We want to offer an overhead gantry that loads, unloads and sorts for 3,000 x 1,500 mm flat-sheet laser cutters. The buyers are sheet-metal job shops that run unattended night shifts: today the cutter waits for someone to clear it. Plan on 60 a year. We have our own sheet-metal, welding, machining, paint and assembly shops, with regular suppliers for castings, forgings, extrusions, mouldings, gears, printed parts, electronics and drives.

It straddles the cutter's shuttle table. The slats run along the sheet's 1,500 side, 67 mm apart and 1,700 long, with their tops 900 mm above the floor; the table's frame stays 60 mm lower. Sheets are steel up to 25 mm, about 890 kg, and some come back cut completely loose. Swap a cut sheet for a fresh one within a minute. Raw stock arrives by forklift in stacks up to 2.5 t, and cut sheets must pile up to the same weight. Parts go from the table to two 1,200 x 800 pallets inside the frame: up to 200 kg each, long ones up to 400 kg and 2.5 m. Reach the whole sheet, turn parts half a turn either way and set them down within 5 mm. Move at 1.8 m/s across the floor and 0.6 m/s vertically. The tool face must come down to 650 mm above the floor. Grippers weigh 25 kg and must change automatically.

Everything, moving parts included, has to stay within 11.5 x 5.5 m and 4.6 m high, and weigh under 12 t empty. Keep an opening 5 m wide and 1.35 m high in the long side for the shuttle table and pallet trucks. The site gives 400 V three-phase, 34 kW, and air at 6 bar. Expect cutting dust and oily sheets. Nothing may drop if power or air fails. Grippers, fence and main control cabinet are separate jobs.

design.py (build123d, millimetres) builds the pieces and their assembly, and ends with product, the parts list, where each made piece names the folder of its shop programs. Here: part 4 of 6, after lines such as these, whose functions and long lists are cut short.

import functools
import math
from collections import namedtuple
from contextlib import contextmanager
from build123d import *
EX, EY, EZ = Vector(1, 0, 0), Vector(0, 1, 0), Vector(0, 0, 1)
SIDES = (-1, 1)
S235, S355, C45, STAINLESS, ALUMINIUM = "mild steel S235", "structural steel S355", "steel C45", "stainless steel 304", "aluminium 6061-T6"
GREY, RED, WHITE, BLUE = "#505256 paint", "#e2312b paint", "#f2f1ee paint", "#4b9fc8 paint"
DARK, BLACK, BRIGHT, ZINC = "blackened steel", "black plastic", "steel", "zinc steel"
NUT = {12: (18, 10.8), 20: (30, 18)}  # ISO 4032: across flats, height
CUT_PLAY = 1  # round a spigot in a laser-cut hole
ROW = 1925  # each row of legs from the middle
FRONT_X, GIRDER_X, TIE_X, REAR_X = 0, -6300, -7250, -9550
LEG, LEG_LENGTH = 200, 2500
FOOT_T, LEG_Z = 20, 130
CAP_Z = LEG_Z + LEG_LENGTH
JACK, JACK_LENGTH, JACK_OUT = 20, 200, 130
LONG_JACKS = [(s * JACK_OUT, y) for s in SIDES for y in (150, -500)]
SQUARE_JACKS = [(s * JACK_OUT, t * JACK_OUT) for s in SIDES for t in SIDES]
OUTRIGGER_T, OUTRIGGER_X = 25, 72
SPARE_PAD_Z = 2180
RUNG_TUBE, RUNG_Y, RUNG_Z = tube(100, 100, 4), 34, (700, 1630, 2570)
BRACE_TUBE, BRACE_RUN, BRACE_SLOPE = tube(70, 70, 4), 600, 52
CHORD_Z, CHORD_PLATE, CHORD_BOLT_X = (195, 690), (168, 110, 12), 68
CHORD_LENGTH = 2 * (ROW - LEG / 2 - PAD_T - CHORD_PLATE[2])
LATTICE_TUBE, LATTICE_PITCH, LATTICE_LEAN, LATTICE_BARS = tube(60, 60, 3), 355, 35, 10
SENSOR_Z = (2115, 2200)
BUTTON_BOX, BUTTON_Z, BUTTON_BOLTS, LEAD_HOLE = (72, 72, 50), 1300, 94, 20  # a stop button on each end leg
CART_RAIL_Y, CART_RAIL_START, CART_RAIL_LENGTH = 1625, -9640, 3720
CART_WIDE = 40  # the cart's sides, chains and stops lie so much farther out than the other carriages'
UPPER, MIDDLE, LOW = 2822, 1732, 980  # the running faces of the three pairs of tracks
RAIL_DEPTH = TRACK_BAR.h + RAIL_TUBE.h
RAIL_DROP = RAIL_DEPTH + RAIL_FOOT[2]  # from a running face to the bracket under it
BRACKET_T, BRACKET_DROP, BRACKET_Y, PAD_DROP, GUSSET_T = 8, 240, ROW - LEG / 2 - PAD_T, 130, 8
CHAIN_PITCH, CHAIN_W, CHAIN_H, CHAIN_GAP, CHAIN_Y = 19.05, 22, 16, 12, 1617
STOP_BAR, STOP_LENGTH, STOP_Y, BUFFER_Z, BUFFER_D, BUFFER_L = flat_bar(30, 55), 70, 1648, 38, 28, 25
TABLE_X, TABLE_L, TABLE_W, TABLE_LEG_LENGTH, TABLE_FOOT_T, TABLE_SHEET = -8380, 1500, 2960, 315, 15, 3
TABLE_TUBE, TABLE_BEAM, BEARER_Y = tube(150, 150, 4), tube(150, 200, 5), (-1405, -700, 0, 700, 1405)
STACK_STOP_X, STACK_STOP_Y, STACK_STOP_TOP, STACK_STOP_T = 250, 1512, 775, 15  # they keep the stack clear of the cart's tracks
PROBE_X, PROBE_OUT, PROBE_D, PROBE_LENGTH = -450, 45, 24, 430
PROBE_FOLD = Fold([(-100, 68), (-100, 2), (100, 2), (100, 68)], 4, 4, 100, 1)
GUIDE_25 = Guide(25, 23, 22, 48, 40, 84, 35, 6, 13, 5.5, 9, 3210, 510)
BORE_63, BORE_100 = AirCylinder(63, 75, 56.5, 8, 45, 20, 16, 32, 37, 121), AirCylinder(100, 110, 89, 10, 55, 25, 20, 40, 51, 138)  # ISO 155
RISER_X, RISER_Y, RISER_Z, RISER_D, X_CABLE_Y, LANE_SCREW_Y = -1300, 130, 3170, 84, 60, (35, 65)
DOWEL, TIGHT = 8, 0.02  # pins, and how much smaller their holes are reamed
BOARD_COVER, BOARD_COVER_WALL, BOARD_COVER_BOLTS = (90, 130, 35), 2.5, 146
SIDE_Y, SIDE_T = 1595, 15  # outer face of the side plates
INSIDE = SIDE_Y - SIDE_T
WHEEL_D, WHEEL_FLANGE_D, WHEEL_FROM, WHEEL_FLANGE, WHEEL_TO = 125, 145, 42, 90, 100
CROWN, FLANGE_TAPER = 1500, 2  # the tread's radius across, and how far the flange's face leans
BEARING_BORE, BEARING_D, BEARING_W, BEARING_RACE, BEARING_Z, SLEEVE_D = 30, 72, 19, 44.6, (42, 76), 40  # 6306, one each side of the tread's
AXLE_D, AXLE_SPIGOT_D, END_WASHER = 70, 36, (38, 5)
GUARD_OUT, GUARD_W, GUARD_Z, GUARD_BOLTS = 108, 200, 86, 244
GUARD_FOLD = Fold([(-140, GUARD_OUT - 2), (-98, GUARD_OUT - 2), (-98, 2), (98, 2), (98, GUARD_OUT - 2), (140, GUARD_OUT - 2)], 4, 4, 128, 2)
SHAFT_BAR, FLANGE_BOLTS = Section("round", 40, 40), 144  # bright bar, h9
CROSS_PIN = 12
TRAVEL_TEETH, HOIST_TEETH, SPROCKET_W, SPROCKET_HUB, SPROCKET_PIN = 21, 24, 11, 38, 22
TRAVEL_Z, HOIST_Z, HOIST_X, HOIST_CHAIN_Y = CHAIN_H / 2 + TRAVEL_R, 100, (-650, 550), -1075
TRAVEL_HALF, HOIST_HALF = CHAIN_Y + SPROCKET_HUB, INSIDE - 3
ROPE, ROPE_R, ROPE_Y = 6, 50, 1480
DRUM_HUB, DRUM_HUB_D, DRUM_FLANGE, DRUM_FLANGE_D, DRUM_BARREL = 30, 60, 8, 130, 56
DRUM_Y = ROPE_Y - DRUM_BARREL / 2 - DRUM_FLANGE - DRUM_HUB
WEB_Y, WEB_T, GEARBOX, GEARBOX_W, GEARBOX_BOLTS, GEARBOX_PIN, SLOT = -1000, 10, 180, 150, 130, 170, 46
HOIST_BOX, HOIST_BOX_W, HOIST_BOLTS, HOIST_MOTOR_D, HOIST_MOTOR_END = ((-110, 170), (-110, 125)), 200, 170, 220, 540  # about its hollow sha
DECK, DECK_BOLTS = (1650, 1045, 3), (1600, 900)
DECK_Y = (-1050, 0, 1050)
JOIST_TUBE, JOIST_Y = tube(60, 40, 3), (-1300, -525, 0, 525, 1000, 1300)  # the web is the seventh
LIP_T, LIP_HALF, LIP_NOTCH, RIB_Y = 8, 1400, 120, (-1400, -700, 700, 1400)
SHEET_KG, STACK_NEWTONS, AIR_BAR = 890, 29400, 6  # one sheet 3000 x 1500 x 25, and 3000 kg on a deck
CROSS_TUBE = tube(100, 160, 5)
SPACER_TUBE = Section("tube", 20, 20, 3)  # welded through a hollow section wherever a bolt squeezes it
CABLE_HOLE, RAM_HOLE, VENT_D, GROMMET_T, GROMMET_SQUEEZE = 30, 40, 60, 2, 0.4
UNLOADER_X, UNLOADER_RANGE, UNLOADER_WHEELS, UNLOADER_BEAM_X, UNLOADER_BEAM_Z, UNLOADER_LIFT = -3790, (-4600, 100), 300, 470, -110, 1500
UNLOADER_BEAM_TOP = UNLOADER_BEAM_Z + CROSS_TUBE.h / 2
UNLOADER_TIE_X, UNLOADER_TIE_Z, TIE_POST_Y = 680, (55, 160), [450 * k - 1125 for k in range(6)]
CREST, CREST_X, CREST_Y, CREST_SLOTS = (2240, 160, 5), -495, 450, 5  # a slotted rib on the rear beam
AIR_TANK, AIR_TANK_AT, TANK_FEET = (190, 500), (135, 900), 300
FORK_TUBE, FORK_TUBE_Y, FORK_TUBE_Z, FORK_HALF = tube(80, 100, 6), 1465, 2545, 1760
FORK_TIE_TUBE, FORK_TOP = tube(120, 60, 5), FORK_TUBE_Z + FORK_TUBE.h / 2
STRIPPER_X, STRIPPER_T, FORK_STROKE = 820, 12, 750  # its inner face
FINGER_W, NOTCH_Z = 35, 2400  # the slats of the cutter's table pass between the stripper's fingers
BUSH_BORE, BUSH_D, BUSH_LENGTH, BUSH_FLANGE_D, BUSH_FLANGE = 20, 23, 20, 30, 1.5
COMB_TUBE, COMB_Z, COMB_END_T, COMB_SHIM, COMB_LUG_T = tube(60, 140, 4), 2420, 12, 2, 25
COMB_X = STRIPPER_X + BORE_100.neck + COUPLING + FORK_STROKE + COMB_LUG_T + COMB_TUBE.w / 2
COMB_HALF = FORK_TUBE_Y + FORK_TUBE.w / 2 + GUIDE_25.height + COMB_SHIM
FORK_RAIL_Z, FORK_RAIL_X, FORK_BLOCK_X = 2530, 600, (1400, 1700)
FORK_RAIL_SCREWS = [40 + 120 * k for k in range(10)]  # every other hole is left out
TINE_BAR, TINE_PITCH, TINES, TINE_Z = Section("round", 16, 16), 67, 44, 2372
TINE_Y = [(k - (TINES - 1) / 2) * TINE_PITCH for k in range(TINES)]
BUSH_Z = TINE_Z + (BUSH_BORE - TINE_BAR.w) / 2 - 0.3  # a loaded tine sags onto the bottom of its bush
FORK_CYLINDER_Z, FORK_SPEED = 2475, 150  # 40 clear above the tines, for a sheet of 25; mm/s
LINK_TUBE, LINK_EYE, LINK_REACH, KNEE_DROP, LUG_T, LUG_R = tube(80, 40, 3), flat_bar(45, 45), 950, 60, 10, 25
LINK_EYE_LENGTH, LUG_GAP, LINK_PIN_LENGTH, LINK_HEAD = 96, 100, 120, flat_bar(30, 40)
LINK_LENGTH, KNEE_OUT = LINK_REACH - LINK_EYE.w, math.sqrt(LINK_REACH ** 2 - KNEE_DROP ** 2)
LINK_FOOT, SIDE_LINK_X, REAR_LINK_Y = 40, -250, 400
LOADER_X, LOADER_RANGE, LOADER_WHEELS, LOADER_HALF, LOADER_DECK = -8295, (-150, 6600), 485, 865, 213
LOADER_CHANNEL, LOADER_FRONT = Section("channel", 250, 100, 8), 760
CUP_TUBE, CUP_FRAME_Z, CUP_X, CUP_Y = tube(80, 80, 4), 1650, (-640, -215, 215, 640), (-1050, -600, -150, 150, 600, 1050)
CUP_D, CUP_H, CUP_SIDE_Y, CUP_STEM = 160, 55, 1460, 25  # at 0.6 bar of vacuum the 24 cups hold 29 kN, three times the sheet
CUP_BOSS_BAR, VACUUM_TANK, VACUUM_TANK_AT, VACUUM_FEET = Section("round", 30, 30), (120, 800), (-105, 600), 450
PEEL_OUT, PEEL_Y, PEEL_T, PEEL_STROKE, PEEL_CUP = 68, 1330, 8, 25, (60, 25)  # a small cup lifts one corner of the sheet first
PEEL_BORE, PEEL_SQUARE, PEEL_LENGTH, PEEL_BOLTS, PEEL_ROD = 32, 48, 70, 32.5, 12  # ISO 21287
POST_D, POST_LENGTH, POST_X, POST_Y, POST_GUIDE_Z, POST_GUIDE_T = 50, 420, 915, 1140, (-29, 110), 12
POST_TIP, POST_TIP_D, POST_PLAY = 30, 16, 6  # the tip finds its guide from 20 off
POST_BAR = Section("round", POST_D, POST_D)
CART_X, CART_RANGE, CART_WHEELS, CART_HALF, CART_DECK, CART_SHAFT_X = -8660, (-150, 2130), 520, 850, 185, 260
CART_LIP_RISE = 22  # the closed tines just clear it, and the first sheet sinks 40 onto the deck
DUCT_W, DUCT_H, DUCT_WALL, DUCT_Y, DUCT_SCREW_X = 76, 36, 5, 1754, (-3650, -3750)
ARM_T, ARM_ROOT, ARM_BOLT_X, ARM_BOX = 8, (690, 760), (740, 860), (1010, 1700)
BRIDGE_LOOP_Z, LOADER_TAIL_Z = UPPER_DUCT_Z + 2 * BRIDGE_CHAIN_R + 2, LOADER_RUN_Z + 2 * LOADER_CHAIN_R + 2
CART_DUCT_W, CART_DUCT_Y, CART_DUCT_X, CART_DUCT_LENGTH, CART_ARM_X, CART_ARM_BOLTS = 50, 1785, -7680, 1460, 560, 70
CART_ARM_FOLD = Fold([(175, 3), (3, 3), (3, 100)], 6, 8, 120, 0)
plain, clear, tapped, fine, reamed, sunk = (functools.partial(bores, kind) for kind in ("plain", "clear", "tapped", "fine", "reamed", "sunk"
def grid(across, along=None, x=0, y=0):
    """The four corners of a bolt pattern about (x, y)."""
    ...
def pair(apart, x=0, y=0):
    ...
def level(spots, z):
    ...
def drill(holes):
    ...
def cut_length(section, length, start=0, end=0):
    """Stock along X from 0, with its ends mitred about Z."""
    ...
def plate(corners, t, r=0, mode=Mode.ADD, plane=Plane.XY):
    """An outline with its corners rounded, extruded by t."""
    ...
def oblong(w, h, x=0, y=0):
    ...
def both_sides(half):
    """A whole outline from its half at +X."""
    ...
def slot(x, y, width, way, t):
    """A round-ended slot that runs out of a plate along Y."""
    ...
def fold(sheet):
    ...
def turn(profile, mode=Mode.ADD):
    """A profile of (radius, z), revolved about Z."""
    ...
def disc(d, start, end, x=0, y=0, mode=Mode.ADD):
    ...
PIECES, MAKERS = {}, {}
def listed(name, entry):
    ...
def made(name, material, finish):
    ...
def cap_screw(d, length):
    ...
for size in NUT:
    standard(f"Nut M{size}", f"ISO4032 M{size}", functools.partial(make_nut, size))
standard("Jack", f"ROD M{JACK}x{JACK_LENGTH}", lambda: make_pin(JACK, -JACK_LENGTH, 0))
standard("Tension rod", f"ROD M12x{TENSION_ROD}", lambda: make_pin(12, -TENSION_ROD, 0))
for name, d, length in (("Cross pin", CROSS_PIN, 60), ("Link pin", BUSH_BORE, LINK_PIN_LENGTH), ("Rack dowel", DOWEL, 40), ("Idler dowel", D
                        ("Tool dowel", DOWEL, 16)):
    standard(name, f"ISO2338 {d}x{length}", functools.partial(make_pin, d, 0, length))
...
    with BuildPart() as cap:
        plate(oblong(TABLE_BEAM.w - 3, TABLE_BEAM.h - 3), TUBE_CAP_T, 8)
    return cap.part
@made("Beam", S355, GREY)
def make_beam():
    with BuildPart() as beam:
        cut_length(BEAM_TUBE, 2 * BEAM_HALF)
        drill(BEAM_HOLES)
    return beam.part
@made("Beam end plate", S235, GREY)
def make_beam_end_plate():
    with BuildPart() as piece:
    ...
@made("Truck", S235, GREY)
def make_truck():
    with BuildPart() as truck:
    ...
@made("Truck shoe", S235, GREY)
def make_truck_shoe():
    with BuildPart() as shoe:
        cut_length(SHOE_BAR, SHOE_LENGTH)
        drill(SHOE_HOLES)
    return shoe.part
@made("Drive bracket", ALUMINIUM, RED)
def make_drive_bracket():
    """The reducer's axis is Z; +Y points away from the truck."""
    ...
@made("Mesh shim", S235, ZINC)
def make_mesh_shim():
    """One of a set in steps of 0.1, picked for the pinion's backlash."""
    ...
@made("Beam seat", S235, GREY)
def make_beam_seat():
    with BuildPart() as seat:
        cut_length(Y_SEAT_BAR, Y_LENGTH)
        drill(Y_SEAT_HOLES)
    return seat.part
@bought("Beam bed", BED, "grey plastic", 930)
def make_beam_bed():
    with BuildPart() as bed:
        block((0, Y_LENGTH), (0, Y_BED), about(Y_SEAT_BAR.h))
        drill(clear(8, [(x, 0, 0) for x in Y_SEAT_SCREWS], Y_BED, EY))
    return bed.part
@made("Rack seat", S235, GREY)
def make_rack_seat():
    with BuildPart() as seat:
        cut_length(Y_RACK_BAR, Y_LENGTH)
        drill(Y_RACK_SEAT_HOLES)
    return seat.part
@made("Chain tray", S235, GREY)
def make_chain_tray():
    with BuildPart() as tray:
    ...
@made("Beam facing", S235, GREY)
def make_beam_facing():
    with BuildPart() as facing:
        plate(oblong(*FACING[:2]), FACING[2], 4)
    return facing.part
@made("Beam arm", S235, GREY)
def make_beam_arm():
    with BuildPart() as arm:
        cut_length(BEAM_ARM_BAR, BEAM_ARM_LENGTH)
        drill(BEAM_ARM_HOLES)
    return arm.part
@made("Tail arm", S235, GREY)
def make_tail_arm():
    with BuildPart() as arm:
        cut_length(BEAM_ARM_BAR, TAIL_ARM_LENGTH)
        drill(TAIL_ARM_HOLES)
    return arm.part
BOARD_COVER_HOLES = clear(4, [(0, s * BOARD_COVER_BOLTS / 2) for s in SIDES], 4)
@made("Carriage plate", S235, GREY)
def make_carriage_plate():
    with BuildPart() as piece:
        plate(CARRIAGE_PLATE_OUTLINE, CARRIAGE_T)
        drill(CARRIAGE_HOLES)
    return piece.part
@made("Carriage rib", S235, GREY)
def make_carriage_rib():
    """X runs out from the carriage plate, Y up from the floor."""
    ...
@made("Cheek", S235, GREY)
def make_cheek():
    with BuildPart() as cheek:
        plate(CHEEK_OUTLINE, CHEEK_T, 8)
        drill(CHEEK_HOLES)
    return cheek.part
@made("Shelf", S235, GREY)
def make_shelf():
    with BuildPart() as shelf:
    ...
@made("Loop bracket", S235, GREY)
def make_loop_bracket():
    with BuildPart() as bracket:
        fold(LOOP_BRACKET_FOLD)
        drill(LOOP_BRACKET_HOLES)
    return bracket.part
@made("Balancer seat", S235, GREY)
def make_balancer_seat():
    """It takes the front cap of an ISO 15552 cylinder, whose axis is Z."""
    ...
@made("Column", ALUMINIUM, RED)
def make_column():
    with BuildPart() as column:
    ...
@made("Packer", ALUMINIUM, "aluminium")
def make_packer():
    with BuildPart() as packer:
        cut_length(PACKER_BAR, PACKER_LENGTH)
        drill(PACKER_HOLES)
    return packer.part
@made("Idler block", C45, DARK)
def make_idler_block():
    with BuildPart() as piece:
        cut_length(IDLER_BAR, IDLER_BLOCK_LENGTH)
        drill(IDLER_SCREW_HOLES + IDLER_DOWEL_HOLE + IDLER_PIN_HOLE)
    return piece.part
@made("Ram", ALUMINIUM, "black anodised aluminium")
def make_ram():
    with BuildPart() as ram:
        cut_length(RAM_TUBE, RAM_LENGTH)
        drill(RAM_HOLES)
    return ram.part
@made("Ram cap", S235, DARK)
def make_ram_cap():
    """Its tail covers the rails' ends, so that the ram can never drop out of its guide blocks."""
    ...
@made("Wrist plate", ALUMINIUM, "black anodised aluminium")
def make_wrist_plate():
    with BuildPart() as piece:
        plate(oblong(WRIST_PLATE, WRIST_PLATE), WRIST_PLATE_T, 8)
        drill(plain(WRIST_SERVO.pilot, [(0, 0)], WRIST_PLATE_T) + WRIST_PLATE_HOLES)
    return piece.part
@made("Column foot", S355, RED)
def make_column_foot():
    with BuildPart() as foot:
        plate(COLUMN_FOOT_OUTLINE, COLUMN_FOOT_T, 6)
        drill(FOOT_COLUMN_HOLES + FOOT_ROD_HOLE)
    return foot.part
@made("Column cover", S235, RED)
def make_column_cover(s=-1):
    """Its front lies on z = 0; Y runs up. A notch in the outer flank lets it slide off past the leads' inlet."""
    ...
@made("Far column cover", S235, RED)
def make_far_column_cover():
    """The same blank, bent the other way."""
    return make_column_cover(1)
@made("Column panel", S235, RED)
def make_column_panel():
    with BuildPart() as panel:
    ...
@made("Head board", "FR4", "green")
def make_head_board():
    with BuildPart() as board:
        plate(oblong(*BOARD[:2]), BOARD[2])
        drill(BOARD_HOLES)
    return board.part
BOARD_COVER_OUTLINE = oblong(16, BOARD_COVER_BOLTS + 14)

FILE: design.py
@made("Board cover", "PA12", "#e2312b plastic")
def make_board_cover():
    with BuildPart() as cover:
        plate(oblong(*BOARD_COVER[:2]), BOARD_COVER[2], 8)
        fillet(cover.edges().group_by(Axis.Z)[-1], 3)
        plate(BOARD_COVER_OUTLINE, BOARD_COVER_HOLES[0].depth, 6)
        plate(oblong(*(size - 2 * BOARD_COVER_WALL for size in BOARD_COVER[:2])), BOARD_COVER[2] - BOARD_COVER_WALL, 8 - BOARD_COVER_WALL, Mode.SUBTRACT)
        drill(BOARD_COVER_HOLES)
    return cover.part


# ---- Wheels, shafts and drums of the three carriages
WHEEL_R = WHEEL_D / 2
AXLE_END = BEARING_Z[1] + BEARING_W - 0.5
AXLE_PROFILE = [(BEARING_BORE / 2 + 0.005, AXLE_END), (BEARING_BORE / 2 + 0.005, BEARING_Z[0]), (SLEEVE_D / 2, BEARING_Z[0]), (SLEEVE_D / 2, WHEEL_FROM - 3),
                (AXLE_D / 2, WHEEL_FROM - 21), (AXLE_D / 2, 0), (AXLE_SPIGOT_D / 2, 0), (AXLE_SPIGOT_D / 2, -SIDE_T)]
TREAD_MIDDLE = (WHEEL_FROM + WHEEL_FLANGE) / 2
TREAD_EDGE_R = WHEEL_R - CROWN + math.sqrt(CROWN ** 2 - (TREAD_MIDDLE - WHEEL_FROM) ** 2)
AXLE_HOLE = tapped(12, [(0, 0, AXLE_END)], 24, blind=True)
WASHER_HOLE = clear(12, [(0, 0)], END_WASHER[1])
WHEEL_SHOULDER_D, WHEEL_SEAT_D, SLEEVE_LENGTH = 64, BEARING_D - 0.02, BEARING_Z[1] - BEARING_Z[0] - BEARING_W
GUARD_HOLES = clear(8, level(pair(GUARD_BOLTS), GUARD_OUT - GUARD_FOLD.t), GUARD_FOLD.t, EZ)
DRUM_LENGTH = DRUM_HUB + 2 * DRUM_FLANGE + DRUM_BARREL
DRUM_HOLES = pin_hole(DRUM_HUB / 2, DRUM_HUB_D) + plain(ROPE + 1, [(ROPE_R + 2, 0, DRUM_LENGTH)], DRUM_FLANGE)  # the rope's swaged stop sits behind the flange
GEARBOX_PIN_Y = WEB_Y + GEARBOX_PIN


def shaft_holes(half, places):
    return [h for y in places for h in reamed(CROSS_PIN - TIGHT, [(half + y, 0, SHAFT_BAR.w / 2)], SHAFT_BAR.w)]


TRAVEL_SHAFT_HOLES, CART_SHAFT_HOLES = (shaft_holes(TRAVEL_HALF + wide, [GEARBOX_PIN_Y] + [s * (CHAIN_Y + wide + SPROCKET_PIN) for s in SIDES])
                                        for wide in (0, CART_WIDE))
HOIST_SHAFT_HOLES = shaft_holes(HOIST_HALF, [s * (DRUM_Y + DRUM_HUB / 2) for s in SIDES])


@made("Wheel", C45, DARK)
def make_wheel():
    """Z runs out from the side plate."""
    with BuildPart() as wheel:
        with BuildSketch(Plane.XZ) as half:
            with BuildLine():
                ThreePointArc((TREAD_EDGE_R, WHEEL_FROM), (WHEEL_R, TREAD_MIDDLE), (TREAD_EDGE_R, WHEEL_FLANGE))
                Polyline((TREAD_EDGE_R, WHEEL_FLANGE), (WHEEL_FLANGE_D / 2, WHEEL_FLANGE + FLANGE_TAPER), (WHEEL_FLANGE_D / 2, WHEEL_TO), (0, WHEEL_TO),
                         (0, WHEEL_FROM), (TREAD_EDGE_R, WHEEL_FROM))
            make_face()
        revolve(half.sketch, Axis.Z)
        disc(WHEEL_SHOULDER_D, WHEEL_FROM, WHEEL_TO, mode=Mode.SUBTRACT)
        disc(WHEEL_SEAT_D, WHEEL_FROM, BEARING_Z[0] + BEARING_W, mode=Mode.SUBTRACT)
        disc(WHEEL_SEAT_D, BEARING_Z[1], WHEEL_TO, mode=Mode.SUBTRACT)
        ends = wheel.edges().filter_by(GeomType.CIRCLE).group_by(Axis.Z)
        chamfer(ends[0] + ends[-1], 1)
    return wheel.part


@made("Axle", S355, RED)
def make_axle():
    """Its spigot finds the hole in a side plate, and its collar is welded all round."""
    with BuildPart() as axle:
        turn([(0, AXLE_END), *AXLE_PROFILE, (0, -SIDE_T)])
        ends = axle.edges().filter_by(GeomType.CIRCLE).group_by(Axis.Z)
        chamfer(ends[0] + ends[-1], 1)
        drill(AXLE_HOLE)
    return axle.part


@made("Bearing sleeve", C45, BRIGHT)
def make_bearing_sleeve():
    with BuildPart() as sleeve:
        disc(SLEEVE_D, 0, SLEEVE_LENGTH)
        disc(BEARING_BORE + 0.2, 0, SLEEVE_LENGTH, mode=Mode.SUBTRACT)
    return sleeve.part


@made("End washer", C45, ZINC)
def make_end_washer():
    with BuildPart() as washer:
        disc(END_WASHER[0], 0, END_WASHER[1])
        drill(WASHER_HOLE)
    return washer.part


@made("Wheel guard", S235, RED)
def make_wheel_guard():
    """Its face lies on z = 0; Y runs up."""
    with BuildPart() as guard:
        fold(GUARD_FOLD)
        slot(0, WHEEL_R - GUARD_Z, 104, -1, GUARD_FOLD.t)
        drill(GUARD_HOLES)
    return guard.part


@made("Guard roof", S235, RED)
def make_guard_roof():
    with BuildPart() as roof:
        plate(oblong(GUARD_W, GUARD_OUT, y=GUARD_OUT / 2), GUARD_FOLD.t, 8)
    return roof.part


@made("Travel shaft", C45, BRIGHT)
def make_travel_shaft():
    with BuildPart() as shaft:
        cut_length(SHAFT_BAR, 2 * TRAVEL_HALF)
        drill(TRAVEL_SHAFT_HOLES)
    return shaft.part


@made("Cart shaft", C45, BRIGHT)
def make_cart_shaft():
    with BuildPart() as shaft:
        cut_length(SHAFT_BAR, 2 * (TRAVEL_HALF + CART_WIDE))
        drill(CART_SHAFT_HOLES)
    return shaft.part


@made("Driving shaft", C45, BRIGHT)
def make_driving_shaft():
    with BuildPart() as shaft:
        cut_length(SHAFT_BAR, 2 * HOIST_HALF)
        drill(HOIST_SHAFT_HOLES)
    return shaft.part

listed("Driven shaft", PIECES["Driving shaft"])(make_driving_shaft)


@made("Drum", C45, ZINC)
def make_drum():
    with BuildPart() as drum:
        disc(DRUM_HUB_D, 0, DRUM_HUB)
        disc(DRUM_FLANGE_D, DRUM_HUB, DRUM_LENGTH)
        turn(oblong(DRUM_FLANGE_D, DRUM_BARREL, ROPE_R - ROPE / 2 + DRUM_FLANGE_D / 2, DRUM_HUB + DRUM_FLANGE + DRUM_BARREL / 2), Mode.SUBTRACT)
        disc(SHAFT_SEAT, 0, DRUM_LENGTH, mode=Mode.SUBTRACT)
        chamfer(drum.edges().filter_by(GeomType.CIRCLE).sort_by(SortBy.RADIUS)[:2], 1)
        drill(DRUM_HOLES)
    return drum.part


# ---- Frames of the three carriages. Their upright plates have X from the middle and Y from the running face.
def bearing_spots(travel_x, hoists):
    return pair(FLANGE_BOLTS, travel_x, TRAVEL_Z) + [(x, HOIST_Z + s * FLANGE_BOLTS / 2) for x in hoists for s in SIDES]


def side_holes(wheels, guards, travel_x, hoists):
    return (plain(AXLE_SPIGOT_D + 0.3, pair(2 * wheels, y=WHEEL_R), SIDE_T) + clear(12, bearing_spots(travel_x, hoists), SIDE_T)
            + tapped(8, [spot for x in guards for spot in pair(GUARD_BOLTS, x, GUARD_Z)], SIDE_T))


def web_holes(travel_x):
    return clear(10, grid(GEARBOX_BOLTS, x=travel_x, y=TRAVEL_Z), WEB_T)


DECK_SCREW_Y = [INSIDE + y + s * DECK_BOLTS[1] / 2 for y in DECK_Y for s in SIDES]
DECK_HOLES = clear(5, grid(*DECK_BOLTS), DECK[2])
LOADER_REAR = CROSS_TUBE.w / 2 - LOADER_HALF
CART_BEAM_X, CART_CABLE_AT, LOADER_CABLE_AT = CART_HALF - CROSS_TUBE.w / 2, (700, 110), (665, 155)
CART_JOIST, LOADER_JOIST = 2 * CART_BEAM_X - CROSS_TUBE.w, LOADER_FRONT - LOADER_REAR - CROSS_TUBE.w / 2
CART_ARM_HOLES = clear(8, [(CART_DUCT_Y - SIDE_Y - CART_WIDE, s * CART_ARM_BOLTS / 2) for s in SIDES], CART_ARM_FOLD.t)
UNLOADER_SIDE_HOLES = side_holes(UNLOADER_WHEELS, (-UNLOADER_WHEELS, UNLOADER_WHEELS), 0, HOIST_X)
LOADER_SIDE_HOLES = side_holes(LOADER_WHEELS, (-LOADER_WHEELS, LOADER_WHEELS), 0, HOIST_X) + plain(CABLE_HOLE, [LOADER_CABLE_AT], SIDE_T)
CART_SIDE_HOLES = side_holes(CART_WHEELS, (CART_SHAFT_X,), CART_SHAFT_X, ()) + plain(CABLE_HOLE, [CART_CABLE_AT], SIDE_T)
HOIST_WEB_HOLES = web_holes(0) + clear(12, grid(HOIST_BOLTS, x=HOIST_X[0], y=HOIST_Z) + pair(FLANGE_BOLTS, HOIST_X[1], HOIST_Z), WEB_T)
LOADER_WEB_HOLES = HOIST_WEB_HOLES + plain(CABLE_HOLE, [LOADER_CABLE_AT], WEB_T)
CART_WEB_HOLES = web_holes(CART_SHAFT_X) + plain(CABLE_HOLE, [CART_CABLE_AT], WEB_T)
LOADER_BEAM_HOLES = tapped(5, [(y, DECK_BOLTS[0] / 2 + LOADER_REAR, CROSS_TUBE.h / 2) for y in DECK_SCREW_Y], CROSS_TUBE.wall)
CART_BEAM_HOLES = tapped(5, [(y + CART_WIDE, CART_BEAM_X - DECK_BOLTS[0] / 2, CROSS_TUBE.h / 2) for y in DECK_SCREW_Y], CROSS_TUBE.wall)
LOADER_FRONT_HOLES = tapped(5, [(y, LOADER_CHANNEL.w / 2, DECK_BOLTS[0] / 2 - LOADER_FRONT) for y in DECK_SCREW_Y], LOADER_CHANNEL.wall, -EY)
LOADER_BOTTOM, POCKET = LOADER_DECK - LOADER_CHANNEL.w, LOADER_FRONT + LOADER_CHANNEL.wall
POST_SLEEVE_LENGTH = POST_GUIDE_Z[1] - POST_GUIDE_Z[0] - POST_GUIDE_T
ARM_CHAIN_HOLES, ARM_BOX_HOLES = clear(8, [(x, DUCT_Y) for x in ARM_BOLT_X], ARM_T), clear(6, pair(TERMINAL_BOLTS, *ARM_BOX), ARM_T)


UNLOADER_BOTTOM = UNLOADER_BEAM_TOP - CROSS_TUBE.h
UNLOADER_SIDE_OUTLINE = [(-760, 0), (-600, UNLOADER_BOTTOM), (600, UNLOADER_BOTTOM), (720, 0), (720, 215), (440, 215), (440, 155), (-540, 155), (-540, 215),
                         (-760, 215)]
TIE_POST_LENGTH, TANK_BEARER_LENGTH = UNLOADER_TIE_Z[1] - UNLOADER_TIE_Z[0] - LATTICE_TUBE.h, 2 * UNLOADER_BEAM_X
TANK_BEARER_HOLES = tapped(6, [(UNLOADER_BEAM_X + AIR_TANK_AT[0] + h.at.X, 0, JOIST_TUBE.h / 2) for h in AIR_TANK_HOLES if h.at.Y > 0], JOIST_TUBE.wall)


@made("Unloader side", S355, RED)
def make_unloader_side():
    with BuildPart() as side:
        plate(UNLOADER_SIDE_OUTLINE, SIDE_T, 12)
        slot(0, TRAVEL_Z, SLOT, 1, SIDE_T)
        drill(UNLOADER_SIDE_HOLES)
    return side.part


@made("Unloader beam", S355, RED)
def make_unloader_beam():
    with BuildPart() as beam:
        cut_length(CROSS_TUBE, 2 * INSIDE)
    return beam.part


@made("Unloader tie", S355, RED)
def make_unloader_tie():
    with BuildPart() as tie:
        cut_length(LATTICE_TUBE, 2 * INSIDE)
    return tie.part


@made("Tie post", S355, RED)
def make_tie_post():
    with BuildPart() as post:
        cut_length(JOIST_TUBE, TIE_POST_LENGTH)
    return post.part


@made("Unloader crest", S235, RED)
def make_unloader_crest():
    pitch = CREST[0] / CREST_SLOTS
    with BuildPart() as crest:
        plate(oblong(*CREST[:2], y=CREST[1] / 2), CREST[2], 6)
        with BuildSketch(), Locations((0, CREST[1] - 50)), GridLocations(pitch, 0, CREST_SLOTS, 1):
            SlotOverall(pitch - 100, 40)
        extrude(amount=CREST[2], mode=Mode.SUBTRACT)
    return crest.part


@made("Tank bearer", S355, RED)
def make_tank_bearer():
    with BuildPart() as bearer:
        cut_length(JOIST_TUBE, TANK_BEARER_LENGTH)
        drill(TANK_BEARER_HOLES)
    return bearer.part


@made("Unloader web", S235, RED)
def make_unloader_web():
    with BuildPart() as web:
        plate([(-760, UNLOADER_BEAM_TOP), (645, UNLOADER_BEAM_TOP), (645, 165), (-540, 165), (-540, 205), (-760, 205)], WEB_T)
        slot(0, TRAVEL_Z, SLOT, 1, WEB_T)
        for x in HOIST_X:
            slot(x, HOIST_Z, SLOT, 1, WEB_T)
        drill(HOIST_WEB_HOLES)
    return web.part


CHAIN_ARM_OUTLINE = [(ARM_ROOT[0], SIDE_Y), (ARM_ROOT[1], SIDE_Y), (ARM_ROOT[1] + 120, 1640), (1100, 1640), (1100, 1790), (ARM_ROOT[0], 1790)]


@made("Chain arm", S235, RED)
def make_chain_arm():
    with BuildPart() as arm:
        plate(CHAIN_ARM_OUTLINE, ARM_T)
        drill(ARM_CHAIN_HOLES + ARM_BOX_HOLES)
    return arm.part


ARM_POST_OUTLINE = [(x, z) for x, zs in zip(ARM_ROOT, ((LOADER_TAIL_Z + DUCT_H / 2 - MIDDLE, 130), (130, LOADER_TAIL_Z + DUCT_H / 2 - MIDDLE))) for z in zs]


@made("Arm post", S235, RED)
def make_arm_post():
    with BuildPart() as post:
        plate(ARM_POST_OUTLINE, SIDE_T, 4)
    return post.part


LOADER_SIDE_OUTLINE = [(130 - LOADER_HALF, 8), (LOADER_HALF, 8), (LOADER_HALF, LOADER_DECK + 5), (-LOADER_HALF, LOADER_DECK + 5), (-LOADER_HALF, 110)]


@made("Loader side", S355, RED)
def make_loader_side():
    with BuildPart() as side:
        plate(LOADER_SIDE_OUTLINE, SIDE_T, 6)
        slot(0, TRAVEL_Z, SLOT, -1, SIDE_T)
        drill(LOADER_SIDE_HOLES)
    return side.part


@made("Loader rear beam", S355, RED)
def make_loader_rear_beam():
    with BuildPart() as beam:
        cut_length(CROSS_TUBE, 2 * INSIDE)
        drill(LOADER_BEAM_HOLES)
    return beam.part


@made("Loader front beam", S355, RED)
def make_loader_front_beam():
    with BuildPart() as beam:
        cut_length(LOADER_CHANNEL, 2 * INSIDE)
        drill(LOADER_FRONT_HOLES)
    return beam.part


@made("Loader web", S235, RED)
def make_loader_web():
    with BuildPart() as web:
        back = LOADER_REAR + CROSS_TUBE.w / 2
        plate([(back, -20), (LOADER_FRONT, -20), (LOADER_FRONT, LOADER_DECK), (back, LOADER_DECK)], WEB_T)
        slot(0, TRAVEL_Z, SLOT, -1, WEB_T)
        for x in HOIST_X:
            slot(x, HOIST_Z, SLOT, -1, WEB_T)
        drill(LOADER_WEB_HOLES)
    return web.part


LOADER_LIP_OUTLINE = both_sides([(260, LOADER_BOTTOM), (260, 138), (LIP_HALF, 138), (LIP_HALF, 278), (LIP_NOTCH, 278), (LIP_NOTCH, 230)])


@made("Loader lip", S235, RED)
def make_loader_lip():
    with BuildPart() as lip:
        plate(LOADER_LIP_OUTLINE, LIP_T, 8)
    return lip.part


@made("Loader rib", S235, RED)
def make_loader_rib():
    with BuildPart() as rib:
        plate(oblong(LOADER_CHANNEL.h - LOADER_CHANNEL.wall, LOADER_CHANNEL.w - 2 * LOADER_CHANNEL.wall), LIP_T, 8)
    return rib.part


POST_GUIDE_OUTLINE = [(POCKET, -75), (POST_X + 60, -75), (POST_X + 60, 75), (POCKET, 75)]


@made("Post guide", S235, RED)
def make_post_guide():
    with BuildPart() as piece:
        plate(POST_GUIDE_OUTLINE, POST_GUIDE_T, 8)
        disc(POST_D + POST_PLAY, 0, POST_GUIDE_T, POST_X, mode=Mode.SUBTRACT)
    return piece.part


@made("Post sleeve", S355, RED)
def make_post_sleeve():
    with BuildPart() as sleeve:
        cut_length(CUP_TUBE, POST_SLEEVE_LENGTH)
    return sleeve.part


@made("Cart side", S355, RED)
def make_cart_side():
    with BuildPart() as side:
        plate(oblong(2 * CART_HALF, CART_DECK, y=CART_DECK / 2 + 8), SIDE_T, 6)
        slot(CART_SHAFT_X, TRAVEL_Z, SLOT, -1, SIDE_T)
        drill(CART_SIDE_HOLES)
    return side.part


@made("Cart beam", S355, RED)
def make_cart_beam():
    with BuildPart() as beam:
        cut_length(CROSS_TUBE, 2 * (INSIDE + CART_WIDE))
        drill(CART_BEAM_HOLES)
    return beam.part


@made("Cart joist", S355, RED)
def make_cart_joist():
    with BuildPart() as joist:
        cut_length(JOIST_TUBE, CART_JOIST)
    return joist.part


@made("Loader joist", S355, RED)
def make_loader_joist():
    with BuildPart() as joist:
        cut_length(JOIST_TUBE, LOADER_JOIST)
    return joist.part


@made("Cart arm", S235, RED)
def make_cart_arm():
    """X runs out from the side plate, Z down from the cable chain."""
    with BuildPart() as arm:
        fold(CART_ARM_FOLD)
        drill(CART_ARM_HOLES)
    return arm.part


CART_WEB_OUTLINE = oblong(CART_JOIST, 200, y=CART_DECK - 100)


@made("Cart web", S235, RED)
def make_cart_web():
    with BuildPart() as web:
        plate(CART_WEB_OUTLINE, WEB_T)
        slot(CART_SHAFT_X, TRAVEL_Z, SLOT, -1, WEB_T)
        drill(CART_WEB_HOLES)
    return web.part


CART_LIP_TOP = CART_DECK + DECK[2] + CART_LIP_RISE
CART_LIP_OUTLINE = both_sides([(LIP_HALF, -55), (LIP_HALF, CART_LIP_TOP), (LIP_NOTCH, CART_LIP_TOP), (LIP_NOTCH, CART_DECK)])


@made("Cart lip", S235, RED)
def make_cart_lip():
    with BuildPart() as lip:
        plate(CART_LIP_OUTLINE, LIP_T, 8)
    return lip.part


@made("Deck", S235, WHITE)
def make_deck():
    with BuildPart() as deck:
        plate(oblong(*DECK[:2]), DECK[2], 6)
        drill(DECK_HOLES)
    return deck.part


# ---- Fork frame with its two combs, and the cup frame
ROPE_X = HOIST_X[1] + ROPE_R
FORK_TIE_X, FORK_TIE_Z, FORK_TIE_LENGTH = STRIPPER_X - FORK_TIE_TUBE.w / 2, FORK_TOP - FORK_TIE_TUBE.h / 2, 2 * FORK_TUBE_Y - FORK_TUBE.w
FORK_ROPE_HOLES = plain(SPACER_TUBE.w, level(pair(2 * ROPE_X, FORK_HALF, ROPE_Y - FORK_TUBE_Y), FORK_TUBE.h / 2), FORK_TUBE.h)
FORK_TUBE_HOLES = FORK_ROPE_HOLES + tapped(6, [(FORK_HALF + s * (FORK_RAIL_X + x), FORK_TUBE.w / 2, FORK_RAIL_Z - FORK_TUBE_Z)
                                               for s in SIDES for x in FORK_RAIL_SCREWS], FORK_TUBE.wall, -EY)
CYLINDER_AT = (TINE_PITCH, FORK_CYLINDER_Z)  # the two cylinders pass each other
STRIPPER_SCREW_HOLES = clear(8, [(s * y, FORK_TIE_Z) for s in SIDES for y in (25, 110, 300, 650, 1000, 1350)], STRIPPER_T)
STRIPPER_CYLINDER_HOLES = clear(BORE_100.thread, grid(BORE_100.bolts, None, *CYLINDER_AT), STRIPPER_T)
STRIPPER_HOLES = (STRIPPER_SCREW_HOLES + STRIPPER_CYLINDER_HOLES + plain(BORE_100.spigot + CUT_PLAY, [CYLINDER_AT], STRIPPER_T)
                  + reamed(BUSH_D, [(y, BUSH_Z) for y in TINE_Y], STRIPPER_T))
COMB_LUG_HOLE = fine(BORE_100.rod_thread, [CYLINDER_AT], COMB_LUG_T)
COMB_HOLES = (plain(TINE_BAR.w, [(COMB_HALF + y, COMB_TUBE.w / 2, TINE_Z - COMB_Z) for y in TINE_Y], COMB_TUBE.w, -EY)
              + plain(18, [(COMB_HALF + s * (1275 + y), -COMB_TUBE.w / 2, z) for s in SIDES for y, z in ((0, 48), (-68, 0), (68, 0))], COMB_TUBE.wall, EY))
COMB_BLOCK_SPOTS = [spot for x in FORK_BLOCK_X for spot in grid(GUIDE_25.bolts, x=x, y=FORK_RAIL_Z)]
COMB_END_HOLES, COMB_SHIM_HOLES = clear(6, COMB_BLOCK_SPOTS, COMB_END_T), clear(6, COMB_BLOCK_SPOTS, COMB_SHIM)
TINE_ROOT = COMB_X + COMB_TUBE.w / 2  # a tine passes both walls of its beam, and is welded with 309L filler
TINE_LENGTH = TINE_ROOT - STRIPPER_X - TINE_BAR.w / 2 + 1  # drawn back, its point lies within its bush
LINK_EYE_HOLE, LUG_HOLE = reamed(BUSH_D, [(0, 0, 0)], LINK_EYE_LENGTH, EX), reamed(BUSH_BORE - TIGHT, [(0, 0)], LUG_T)
CUP_HALF, CUP_BEAM_LENGTH = CUP_X[-1] + CUP_TUBE.w / 2, 2 * CUP_SIDE_Y - CUP_TUBE.w
POST_ARM_LENGTH = POST_X + 45 - CUP_HALF


def valve_holes(section, length):
    """Two screws clamp the top wall of a tube, and are reached through the other."""
    half, wall, places = section.h / 2, section.wall, [length / 2 + h.at.Y for h in VALVE_HOLES]
    return plain(12, [(x, 0, -half) for x in places], wall, EZ) + clear(6, [(x, 0, half - wall) for x in places], wall, EZ)


FORK_VALVE_HOLES, CUP_VALVE_HOLES = valve_holes(FORK_TIE_TUBE, FORK_TIE_LENGTH), valve_holes(CUP_TUBE, CUP_BEAM_LENGTH)
FORK_TIE_HOLES = FORK_VALVE_HOLES + tapped(8, [(FORK_TIE_LENGTH / 2 + h.at.X, -FORK_TIE_TUBE.w / 2, 0) for h in STRIPPER_SCREW_HOLES], FORK_TIE_TUBE.wall, EY)
CUP_BOSS_SEATS = plain(CUP_BOSS_BAR.w, [(CUP_BEAM_LENGTH / 2 + y, 0, CUP_TUBE.h / 2) for y in CUP_Y], CUP_TUBE.h)
CUP_BEAM_HOLES = (CUP_VALVE_HOLES + CUP_BOSS_SEATS
                  + tapped(6, [(CUP_BEAM_LENGTH / 2 + VACUUM_TANK_AT[1] + h.at.Y, -VACUUM_TANK_AT[0] - h.at.X, CUP_TUBE.h / 2) for h in VACUUM_TANK_HOLES], CUP_TUBE.wall))
CUP_BOSS_HOLES = (plain(6, [(0, 0, 0)], CUP_TUBE.h, EX) + tapped(10, [(0, 0, 0)], 13, EX, blind=True)
                  + tapped(16, [(CUP_TUBE.h, 0, 0)], CUP_STEM + 3, -EX, blind=True))
PEEL_SCREW_HOLES = clear(6, grid(PEEL_BOLTS), PEEL_T)
PEEL_BRACKET_HOLES = PEEL_SCREW_HOLES + clear(12, [(0, 0)], PEEL_T)
CUP_SIDE_HOLES = plain(SPACER_TUBE.w, level(pair(2 * ROPE_X, CUP_HALF, ROPE_Y - CUP_SIDE_Y), CUP_TUBE.h / 2), CUP_TUBE.h)
POST_ARM_HOLE, POST_HOLE = plain(SPACER_TUBE.w, [(POST_X - CUP_HALF, 0, -CUP_TUBE.h / 2)], CUP_TUBE.h, EZ), tapped(12, [(0, 0, 0)], 24, EX, blind=True)


@made("Fork beam", S355, RED)
def make_fork_beam():
    with BuildPart() as beam:
        cut_length(FORK_TUBE, 2 * FORK_HALF)
        drill(FORK_TUBE_HOLES)
    return beam.part


@made("Fork tie", S355, RED)
def make_fork_tie():
    with BuildPart() as tie:
        cut_length(FORK_TIE_TUBE, FORK_TIE_LENGTH)
        drill(FORK_TIE_HOLES)
    return tie.part


@made("Stripper", S355, RED)
def make_stripper():
    """X runs across the machine, Y up from the floor; each finger carries the bush of one tine."""
    tip, shoulder, end, top = BUSH_Z - FINGER_W / 2, FORK_TUBE_Z - FORK_TUBE.h / 2 - 10, TINE_Y[-1] + FINGER_W / 2, FORK_TIE_LENGTH / 2 - 2
    fingers = [(y + dy, z) for y in TINE_Y[TINES // 2:] for dy, z in zip((-FINGER_W / 2, -FINGER_W / 2, FINGER_W / 2, FINGER_W / 2), (NOTCH_Z, tip, tip, NOTCH_Z))]
    with BuildPart() as stripper:
        plate(both_sides([*fingers[:-1], (end, shoulder), (top, shoulder), (top, FORK_TOP)]), STRIPPER_T, 14)
        drill(STRIPPER_HOLES)
    return stripper.part


@made("Comb beam", S355, RED)
def make_comb_beam():
    with BuildPart() as beam:
        cut_length(COMB_TUBE, 2 * COMB_HALF)
        drill(COMB_HOLES)
    return beam.part


COMB_END_OUTLINE = [(COMB_X - 55, 2345), (COMB_X + 35, 2345), (COMB_X + 35, 2520), (COMB_X + 15, 2562), (1365, 2562), (1365, 2498), (COMB_X - 55, 2465)]


@made("Comb end", S235, RED)
def make_comb_end():
    with BuildPart() as piece:
        plate(COMB_END_OUTLINE, COMB_END_T, 6)
        drill(COMB_END_HOLES)
    return piece.part


@made("Comb shim", S235, ZINC)
def make_comb_shim():
    """One of a set in steps of 0.1, picked to the gap that welding leaves."""
    with BuildPart() as shim:
        plate(oblong(FORK_BLOCK_X[1] - FORK_BLOCK_X[0] + 58, GUIDE_25.block_w + 4, sum(FORK_BLOCK_X) / 2, FORK_RAIL_Z), COMB_SHIM, 3)
        drill(COMB_SHIM_HOLES)
    return shim.part


@made("Comb lug", S355, RED)
def make_comb_lug():
    with BuildPart() as lug:
        plate(oblong(100, 120, CYLINDER_AT[0], CYLINDER_AT[1] - 25), COMB_LUG_T, 10)
        drill(COMB_LUG_HOLE)
    return lug.part


@made("Tine", STAINLESS, "stainless steel")
def make_tine():
    with BuildPart() as tine:
        cut_length(TINE_BAR, TINE_LENGTH, end=45)
    return tine.part


@made("Cup beam", S355, RED)
def make_cup_beam():
    with BuildPart() as beam:
        cut_length(CUP_TUBE, CUP_BEAM_LENGTH)
        drill(CUP_BEAM_HOLES)
    return beam.part


@made("Cup frame side", S355, RED)
def make_cup_frame_side():
    with BuildPart() as side:
        cut_length(CUP_TUBE, 2 * CUP_HALF)
        drill(CUP_SIDE_HOLES)
    return side.part


@made("Link", S355, RED)
def make_link():
    with BuildPart() as link:
        cut_length(LINK_TUBE, LINK_LENGTH)
    return link.part


@made("Link eye", S355, RED)
def make_link_eye():
    with BuildPart() as eye:
        cut_length(LINK_EYE, LINK_EYE_LENGTH)
        drill(LINK_EYE_HOLE)
    return eye.part


@made("Link head", S355, RED)
def make_link_head():
    with BuildPart() as head:
        cut_length(LINK_HEAD, LUG_GAP)
    return head.part


def make_lug(corners):
    """Its pin stands on Z, and Y is up."""
    with BuildPart() as lug:
        plate(corners, LUG_T, 5)
        drill(LUG_HOLE)
    return lug.part


def hanging_lug(reach):
    return [(-reach, -3 * LUG_R), (LUG_R, -LUG_R), (LUG_R, LUG_R), (-reach, LUG_R)]


def standing_lug(below, above):
    return oblong(2 * LUG_R, below + above, y=(above - below) / 2)


LUGS = {"Side lug": hanging_lug(INSIDE - FORK_TUBE_Y), "Rear lug": hanging_lug(FORK_TIE_X - UNLOADER_BEAM_X - CROSS_TUBE.w / 2),
        "Knee lug": standing_lug(LUG_R, KNEE_DROP + LINK_HEAD.h / 2), "Foot lug": standing_lug(LINK_FOOT, LUG_R)}
for name, corners in LUGS.items():
    made(name, S355, RED)(functools.partial(make_lug, corners))


@made("Cup boss", S355, RED)
def make_cup_boss():
    """It is welded through a beam, and takes a cup below and its hose fitting above."""
    with BuildPart() as piece:
        cut_length(CUP_BOSS_BAR, CUP_TUBE.h)
        drill(CUP_BOSS_HOLES)
    return piece.part


@made("Peel bracket", S235, RED)
def make_peel_bracket():
    with BuildPart() as bracket:
        plate(oblong(2 * PEEL_OUT - CUP_TUBE.w, 64), PEEL_T, 4)
        drill(PEEL_BRACKET_HOLES)
    return bracket.part


@made("Cup frame spacer", S355, RED)
def make_cup_frame_spacer():
    with BuildPart() as spacer:
        cut_length(SPACER_TUBE, CUP_TUBE.h)
    return spacer.part


@made("Fork beam spacer", S355, RED)
def make_fork_beam_spacer():
    with BuildPart() as spacer:
        cut_length(SPACER_TUBE, FORK_TUBE.h)
    return spacer.part


@made("Post arm", S355, RED)
def make_post_arm():
    with BuildPart() as arm:
        cut_length(CUP_TUBE, POST_ARM_LENGTH)
        drill(POST_ARM_HOLE)
    return arm.part


@made("Centring post", S235, GREY)
def make_centring_post():
    with BuildPart() as post:
        cut_length(POST_BAR, POST_LENGTH - POST_TIP)
        drill(POST_HOLE)
    return post.part


@made("Post tip", S235, GREY)
def make_post_tip():
    """It is welded all round to its post, and the seam is dressed flush."""
    with BuildPart() as tip:
        turn([(0, 0), (POST_D / 2, 0), (POST_TIP_D / 2, POST_TIP), (0, POST_TIP)])
    return tip.part


# ---- Putting it together. Each call places copies and writes its step of the order.
PLACES, BODIES = {}, {"frame": []}
JOINS, JOINTS, LOOPS, COUPLES, STOPS, DRIVES, TOOLS, CABLES, MOUNTED = ([] for _ in range(9))
ORDERS, OWNERS = [[]], ["frame"]
HAND_ROOM = 150  # how far a piece is drawn back, where nothing else is said
SIDE_NAME = {-1: "near", 1: "far"}


class Copy(str):
    """The name of a copy; it knows its place."""

    def __new__(cls, piece, place, owner=None):
        PLACES.setdefault(piece, []).append(place)
        copy = super().__new__(cls, f"{piece}-{len(PLACES[piece])}")
        copy.place = place
        BODIES.setdefault(owner or OWNERS[-1], []).append(str(copy))
        return copy

    def at(self, *spot):
        return (self.place * Pos(*spot)).position

    def way(self, direction):
        return self.at(direction) - self.place.position


def seat(origin, x=EX, z=EZ):
    return Location(Plane(origin, x_dir=x, z_dir=z))


def lay(middle, x, y, t):
    """A plate of thickness t by its mid-plane; turned over, it serves the other side."""
    return seat(Vector(middle) - x.cross(y) * t / 2, x, x.cross(y))


def upright(origin, z):
    """Z is level and Y points up."""
    return seat(origin, EZ.cross(z), z)


def pointing(origin, z):
    return Location(Plane(origin, z_dir=z))


def half_turn(s):
    return Rot(0, 0, 0 if s > 0 else 180)


def xyz(vector):
    return [round(c, 4) + 0 for c in vector]


def arrival(come, travel):
    return {"path": [xyz(move) for move in come]} if isinstance(come, list) else {"from": xyz(come), "travel": round(travel, 1)}


def step(copies, come=EZ, travel=HAND_ROOM):
    ORDERS[-1].append({"put": list(copies), **arrival(come, travel)})
    return copies


def join(copy, others, kind):
    JOINS.extend([copy, other, kind] for other in ([others] if isinstance(others, str) else others))


def put_all(piece, places, come=EZ, travel=HAND_ROOM, weld=(), press=(), owner=None):
    copies = step([Copy(piece, place, owner) for place in places], come, travel)
    for copy in copies:
        join(copy, weld, "weld")
        join(copy, press, "press")
    return copies


def put(piece, place, *how, **joins):
    return put_all(piece, [place], *how, **joins)[0]


def put_unit(parts, come=EZ, travel=HAND_ROOM):
    """The parts of one bought unit, each (piece, place, body)."""
    return step([Copy(*part) for part in parts], come, travel)


def put_in_place(piece, place, how):
    copy = Copy(piece, place)
    ORDERS[-1].append({"put": [copy], "in_place": how})
    return copy


def fasten(screw, copy, holes, toward=None, travel=None):
    """A screw for each of a copy's holes; toward: the way they point, if the hole is open at both ends."""
    batches = {}
    for hole in holes:
        mouth, along = copy.at(hole.at), copy.way(hole.along)
        if toward is not None and along.dot(toward) < 0:
            mouth, along = mouth + along * hole.depth, -along
        batches.setdefault(tuple(xyz(-along)), []).append(pointing(mouth, -along))
    return [s for come, places in batches.items() for s in put_all(screw, places, Vector(come), travel or int(screw.rsplit("x", 1)[1]) + 5)]


def screw_in(piece, copy, holes, travel=25):
    """A bought part with a stud, into each of the tapped holes."""
    return [put(piece, pointing(copy.at(h.at), -copy.way(h.along)), -copy.way(h.along), travel) for h in holes]


def spacers(piece, copy, holes):
    """Tubes that are welded through a hollow section."""
    along = copy.way(holes[0].along)
    put_all(piece, [pointing(copy.at(h.at), along) * Rot(0, -90, 0) for h in holes], -along, holes[0].depth + 10, weld=copy)


def grommets(copy, holes):
    """Into those of a copy's holes that cables pass."""
    for h in holes:
        if h.kind == "plain" and h.size in (CABLE_HOLE, RAM_HOLE, RISER_D):
            put(f"Grommet {h.size}", pointing(copy.at(h.at), -copy.way(h.along)), -copy.way(h.along), 30, press=copy)


def dowels(piece, copy, holes, under):
    """Pins that are driven flush through a copy, into the one under it."""
    for h in holes:
        put(piece, pointing(copy.at(h.at), copy.way(h.along)), -copy.way(h.along), 50, press=[copy, under])


@contextmanager
def bench(name, come=EZ, travel=HAND_ROOM):
    """What is put inside is built aside, and then goes in as one."""
    ORDERS.append([])
    yield
    steps = ORDERS.pop()
    ORDERS[-1] += [{"group": name, "steps": steps}, {"put": ["@" + name], **arrival(come, travel)}]


@contextmanager
def body(name):
    OWNERS.append(name)
    yield
    OWNERS.pop()


def joint(kind, name, on, at, axis, travel=None, **more):
    """A joint is named after the body that it moves."""
    JOINTS.append({"name": name, "type": kind, "on": on, "moves": name, "at": xyz(at), "axis": xyz(axis), **({"range": list(travel)} if travel else {}),
                   **more})


def couple(follows, drive, between, **how):
    COUPLES.append({"follows": follows, "drive": drive, "between": list(between), **how})


def ends(name, travel, pairs):
    STOPS.extend({"joint": name, "at": at, "between": list(between)} for at, between in zip(travel, pairs))


def drive(name, by, rated, peak, speed):
    DRIVES.append({"joint": name, "by": list(by), "rated": round(rated), "peak": round(peak), "speed": round(speed), "brake": True})


def air_drive(name, cylinder, rod, stroke, bore, rod_d, speed):
    """It is rated by the rod's side of its piston."""
    ends(name, (0, stroke), [(rod, cylinder)] * 2)
    force = round(AIR_BAR / 10 * math.pi * (bore ** 2 - rod_d ** 2) / 4)
    DRIVES.append({"joint": name, "by": [cylinder, rod], "rated": force, "peak": force, "speed": speed, "brake": False})


def end_stop(middle, facing, up=EZ, buffer="Buffer"):
    stop = put("End stop", seat(Vector(middle) - facing * STOP_LENGTH / 2 + up * STOP_BAR.h / 2, facing, up), up)
    fasten(cap_screw(8, 65), stop, STOP_HOLES)
    return screw_in(buffer, stop, BUFFER_HOLE)[0] if buffer else stop


def guide_rail(piece, guide, place, places, screw_length):
    rail = Copy(piece, place)
    step([rail], rail.way(EZ))
    fasten(cap_screw(guide.thread, screw_length), rail, rail_holes(guide, places))
    return rail


def slide_on(guide, rail, length, places, way, owner):
    """Blocks are run onto a rail from its start (way -1) or its end (+1), the farthest first."""
    run = lambda x: rail.way(EX * way) * ((length - x if way > 0 else x) + guide.block_l / 2 + 5)
    return [put(f"Guide block {guide.size}", rail.place * Pos(x, 0, 0), [run(x), rail.way(EZ) * HAND_ROOM], owner=owner)
            for x in sorted(places, reverse=way < 0)]


def rack_on(piece, origin, teeth, screw_side, places, screw_length):
    rack = put(piece, seat(origin, screw_side.cross(teeth), teeth), screw_side)
    fasten(cap_screw(8, screw_length), rack, rack_side_holes(places))
    return rack


# ---- Frame
def stance(x, s):
    return Pos(x, s * ROW, 0) * half_turn(-s)


def floor_plate(x, s, long):
    spots = LONG_JACKS if long else SQUARE_JACKS
    MOUNTED.append(put("Long floor plate" if long else "Square floor plate", stance(x, s)))
    put_all("Jack", [stance(x, s) * Pos(*spot, JACK_LENGTH) for spot in spots])
    for z in (FOOT_T, LEG_Z - FOOT_T - NUT[JACK][1]):
        jack_nuts(x, s, spots, z)


def jack_nuts(x, s, spots, z):
    put_all(f"Nut M{JACK}", [stance(x, s) * Pos(*spot, z) for spot in spots], EZ, JACK_LENGTH + 10 - z)


def leg_place(x, s):
    return stance(x, s) * seat((0, 0, LEG_Z), EZ, EY)


def pads(leg, x, s, tracks, spare=()):
    heights = [track - RAIL_DROP - PAD_DROP for track in tracks] + list(spare)
    put_all("Pad", [stance(x, s) * upright((0, LEG / 2, z), EY) for z in heights], EY * -s, weld=leg)

def build_end_leg(x, s):
    floor_plate(x, s, long=True)
    with bench(f"{SIDE_NAME[s]} {'front' if x == FRONT_X else 'rear'} leg"):
        foot = put("Long foot plate", stance(x, s) * Pos(0, 0, LEG_Z - FOOT_T))
        leg = put("End leg", seat((x, s * ROW, LEG_Z), EZ, EY), weld=foot)
        put_all("Outrigger", [stance(x, s) * lay((t * OUTRIGGER_X, -LEG / 2, LEG_Z), -EY, EZ, OUTRIGGER_T) for t in SIDES], EY * s, weld=[foot, leg])
        cap = put("Leg cap", stance(x, s) * Pos(0, 0, CAP_Z), weld=leg)
        pads(leg, x, s, (UPPER, MIDDLE, LOW), [SPARE_PAD_Z])
    jack_nuts(x, s, LONG_JACKS, LEG_Z)
    fasten(cap_screw(5, 12), put("Stop button", seat((x - LEG / 2, s * ROW, BUTTON_Z), EZ, -EX), -EX), BUTTON_HOLES)
    return [(cap, CAP_HOLES)]


def build_ladder(s):
    for x in (GIRDER_X, TIE_X):
        floor_plate(x, s, long=False)
    y, slope = s * (ROW + RUNG_Y), math.radians(BRACE_SLOPE)
    with bench(f"{SIDE_NAME[s]} ladder"):
        tie_leg = put("Tie leg", leg_place(TIE_X, s))
        rungs = put_all("Rung", [Pos(TIE_X + LEG / 2, y, z) for z in RUNG_Z], EX, weld=tie_leg)
        girder_leg = put("Girder leg", leg_place(GIRDER_X, s), EX, weld=rungs)
        put_all("Brace", [lay((GIRDER_X - LEG / 2 - BRACE_RUN, y, RUNG_Z[1] + up * RUNG_TUBE.h / 2), Vector(math.cos(slope), 0, up * math.sin(slope)),
                              Vector(-math.sin(slope), 0, up * math.cos(slope)), 0) for up in SIDES], EY * s, weld=[rungs[1], girder_leg])
        cap = put("Ladder cap", Pos((GIRDER_X + TIE_X) / 2, s * ROW, CAP_Z), weld=[tie_leg, girder_leg])
        for leg, x, tracks, chords in ((tie_leg, TIE_X, (UPPER, MIDDLE, LOW), CHORD_Z[:1]), (girder_leg, GIRDER_X, (UPPER, MIDDLE), CHORD_Z)):
            foot = put("Square foot plate", stance(x, s) * Pos(0, 0, LEG_Z - FOOT_T), -EZ, weld=leg)
            pads(leg, x, s, tracks)
            put_all("Chord pad", [stance(x, s) * upright((0, LEG / 2, z), EY) for z in chords], EY * -s, weld=leg)
        put(f"Grommet {VENT_D}", pointing(foot.at(0, 0, 0), -EZ), -EZ, 30, press=foot)  # the light barriers' leads leave the girder leg here
    for x in (GIRDER_X, TIE_X):
        jack_nuts(x, s, SQUARE_JACKS, LEG_Z)
    put_all("Light barrier", [pointing((GIRDER_X + LEG / 2, s * ROW, z), EX) for z in SENSOR_Z], EX, 25)  # each watches the opening as far as the front leg
    if s < 0:
        screw_in("Earth stud", tie_leg, EARTH_HOLE)
    return [(cap, LADDER_CAP_HOLES)]


def chord(x, z, come=EZ, weld=()):
    tube = put("Chord", seat((x, -CHORD_LENGTH / 2, z), EY), come, weld=weld)
    return tube, [put("Chord plate", upright((x, s * CHORD_LENGTH / 2, z), EY * s), EY * s, weld=tube) for s in SIDES]


def build_girders():
    lean = math.radians(LATTICE_LEAN)
    with bench("tie", [EZ * 120, EX * -400]):
        plates = chord(TIE_X, CHORD_Z[0])[1]
    with bench("girder", [EZ * 120, EX * 400]):
        lower, lower_plates = chord(GIRDER_X, CHORD_Z[0])
        bars = []
        for k in range(LATTICE_BARS):
            t = 1 if k % 2 else -1
            along = Vector(0, t * math.sin(lean), math.cos(lean))
            middle = Vector(GIRDER_X, (k - (LATTICE_BARS - 1) / 2) * LATTICE_PITCH, sum(CHORD_Z) / 2)
            bars.append(lay(middle - along * LATTICE_LENGTH / 2, along, Vector(0, -t * math.cos(lean), math.sin(lean)), 0))
        upper, upper_plates = chord(GIRDER_X, CHORD_Z[1], weld=put_all("Lattice bar", bars, weld=lower))
        put_all("Saddle", [seat((GIRDER_X, s * CART_RAIL_Y - SADDLE_LENGTH / 2, LOW - RAIL_DEPTH - SADDLE_BAR.h / 2), EY) for s in SIDES], weld=upper)
    for end in plates + lower_plates + upper_plates:
        fasten(cap_screw(12, 25), end, CHORD_PLATE_HOLES, end.way(EZ))


def build_table():
    x, y = (TABLE_L - TABLE_BEAM.w) / 2, (TABLE_W - TABLE_BEAM.w) / 2
    beam_z = TABLE_FOOT_T + TABLE_LEG_LENGTH + TABLE_BEAM.h / 2
    top = beam_z + TABLE_BEAM.h / 2
    middle = Pos(TABLE_X, 0, 0)
    with bench("table", EZ, 900):
        sheet = put("Table sheet", middle * seat((0, 0, top), EY))
        beams = put_all("Table beam", [middle * seat((s * x, -TABLE_W / 2, beam_z), EY) for s in SIDES], -EZ, weld=sheet)
        sides = put_all("Table side", [middle * half_turn(s) * Pos(-TABLE_SIDE / 2, y, beam_z) for s in SIDES], -EZ, 250, weld=[*beams, sheet])
        for beam in beams:
            for s in SIDES:
                spot = beam.place.position.X, s * y
                leg = put("Table leg", seat((*spot, TABLE_FOOT_T), EZ, EY), -EZ, weld=beam)
                MOUNTED.append(put("Table foot", Pos(*spot, 0), -EZ, weld=leg))
                put("Table beam cap", upright((spot[0], s * TABLE_W / 2, beam_z), EY * s), EY * s, weld=beam)
        bearers = put_all("Bearer", [middle * Pos(-TABLE_L / 2, at, top + TABLE_SHEET + TABLE_TUBE.h / 2) for at in BEARER_Y], weld=sheet)
        for s, bearer in zip(SIDES, (bearers[0], bearers[-1])):
            put_all("Stack stop", [middle * lay((t * STACK_STOP_X, 0, 0), EY * s, EZ, STACK_STOP_T) for t in SIDES], EY * s, weld=bearer)
        for bearer in bearers:
            for s in SIDES:
                put("Bearer cap", upright(bearer.at((1 + s) * TABLE_L / 2, 0, 0), EX * s), EX * s, weld=bearer)
        holder = put("Probe bracket", seat(sides[1].at(TABLE_SIDE / 2 + PROBE_X, TABLE_BEAM.w / 2, 0), EZ, EY), EY)
        fasten(cap_screw(5, 10), holder, PROBE_BRACKET_HOLES)
        probe = put("Stack probe", Pos(holder.at(PROBE_HOLES[0].at)), EZ, 250)
        put("Nut M12", probe.place * Pos(0, 0, -PROBE_FOLD.t - NUT[12][1]), -EZ, 30)
    return probe
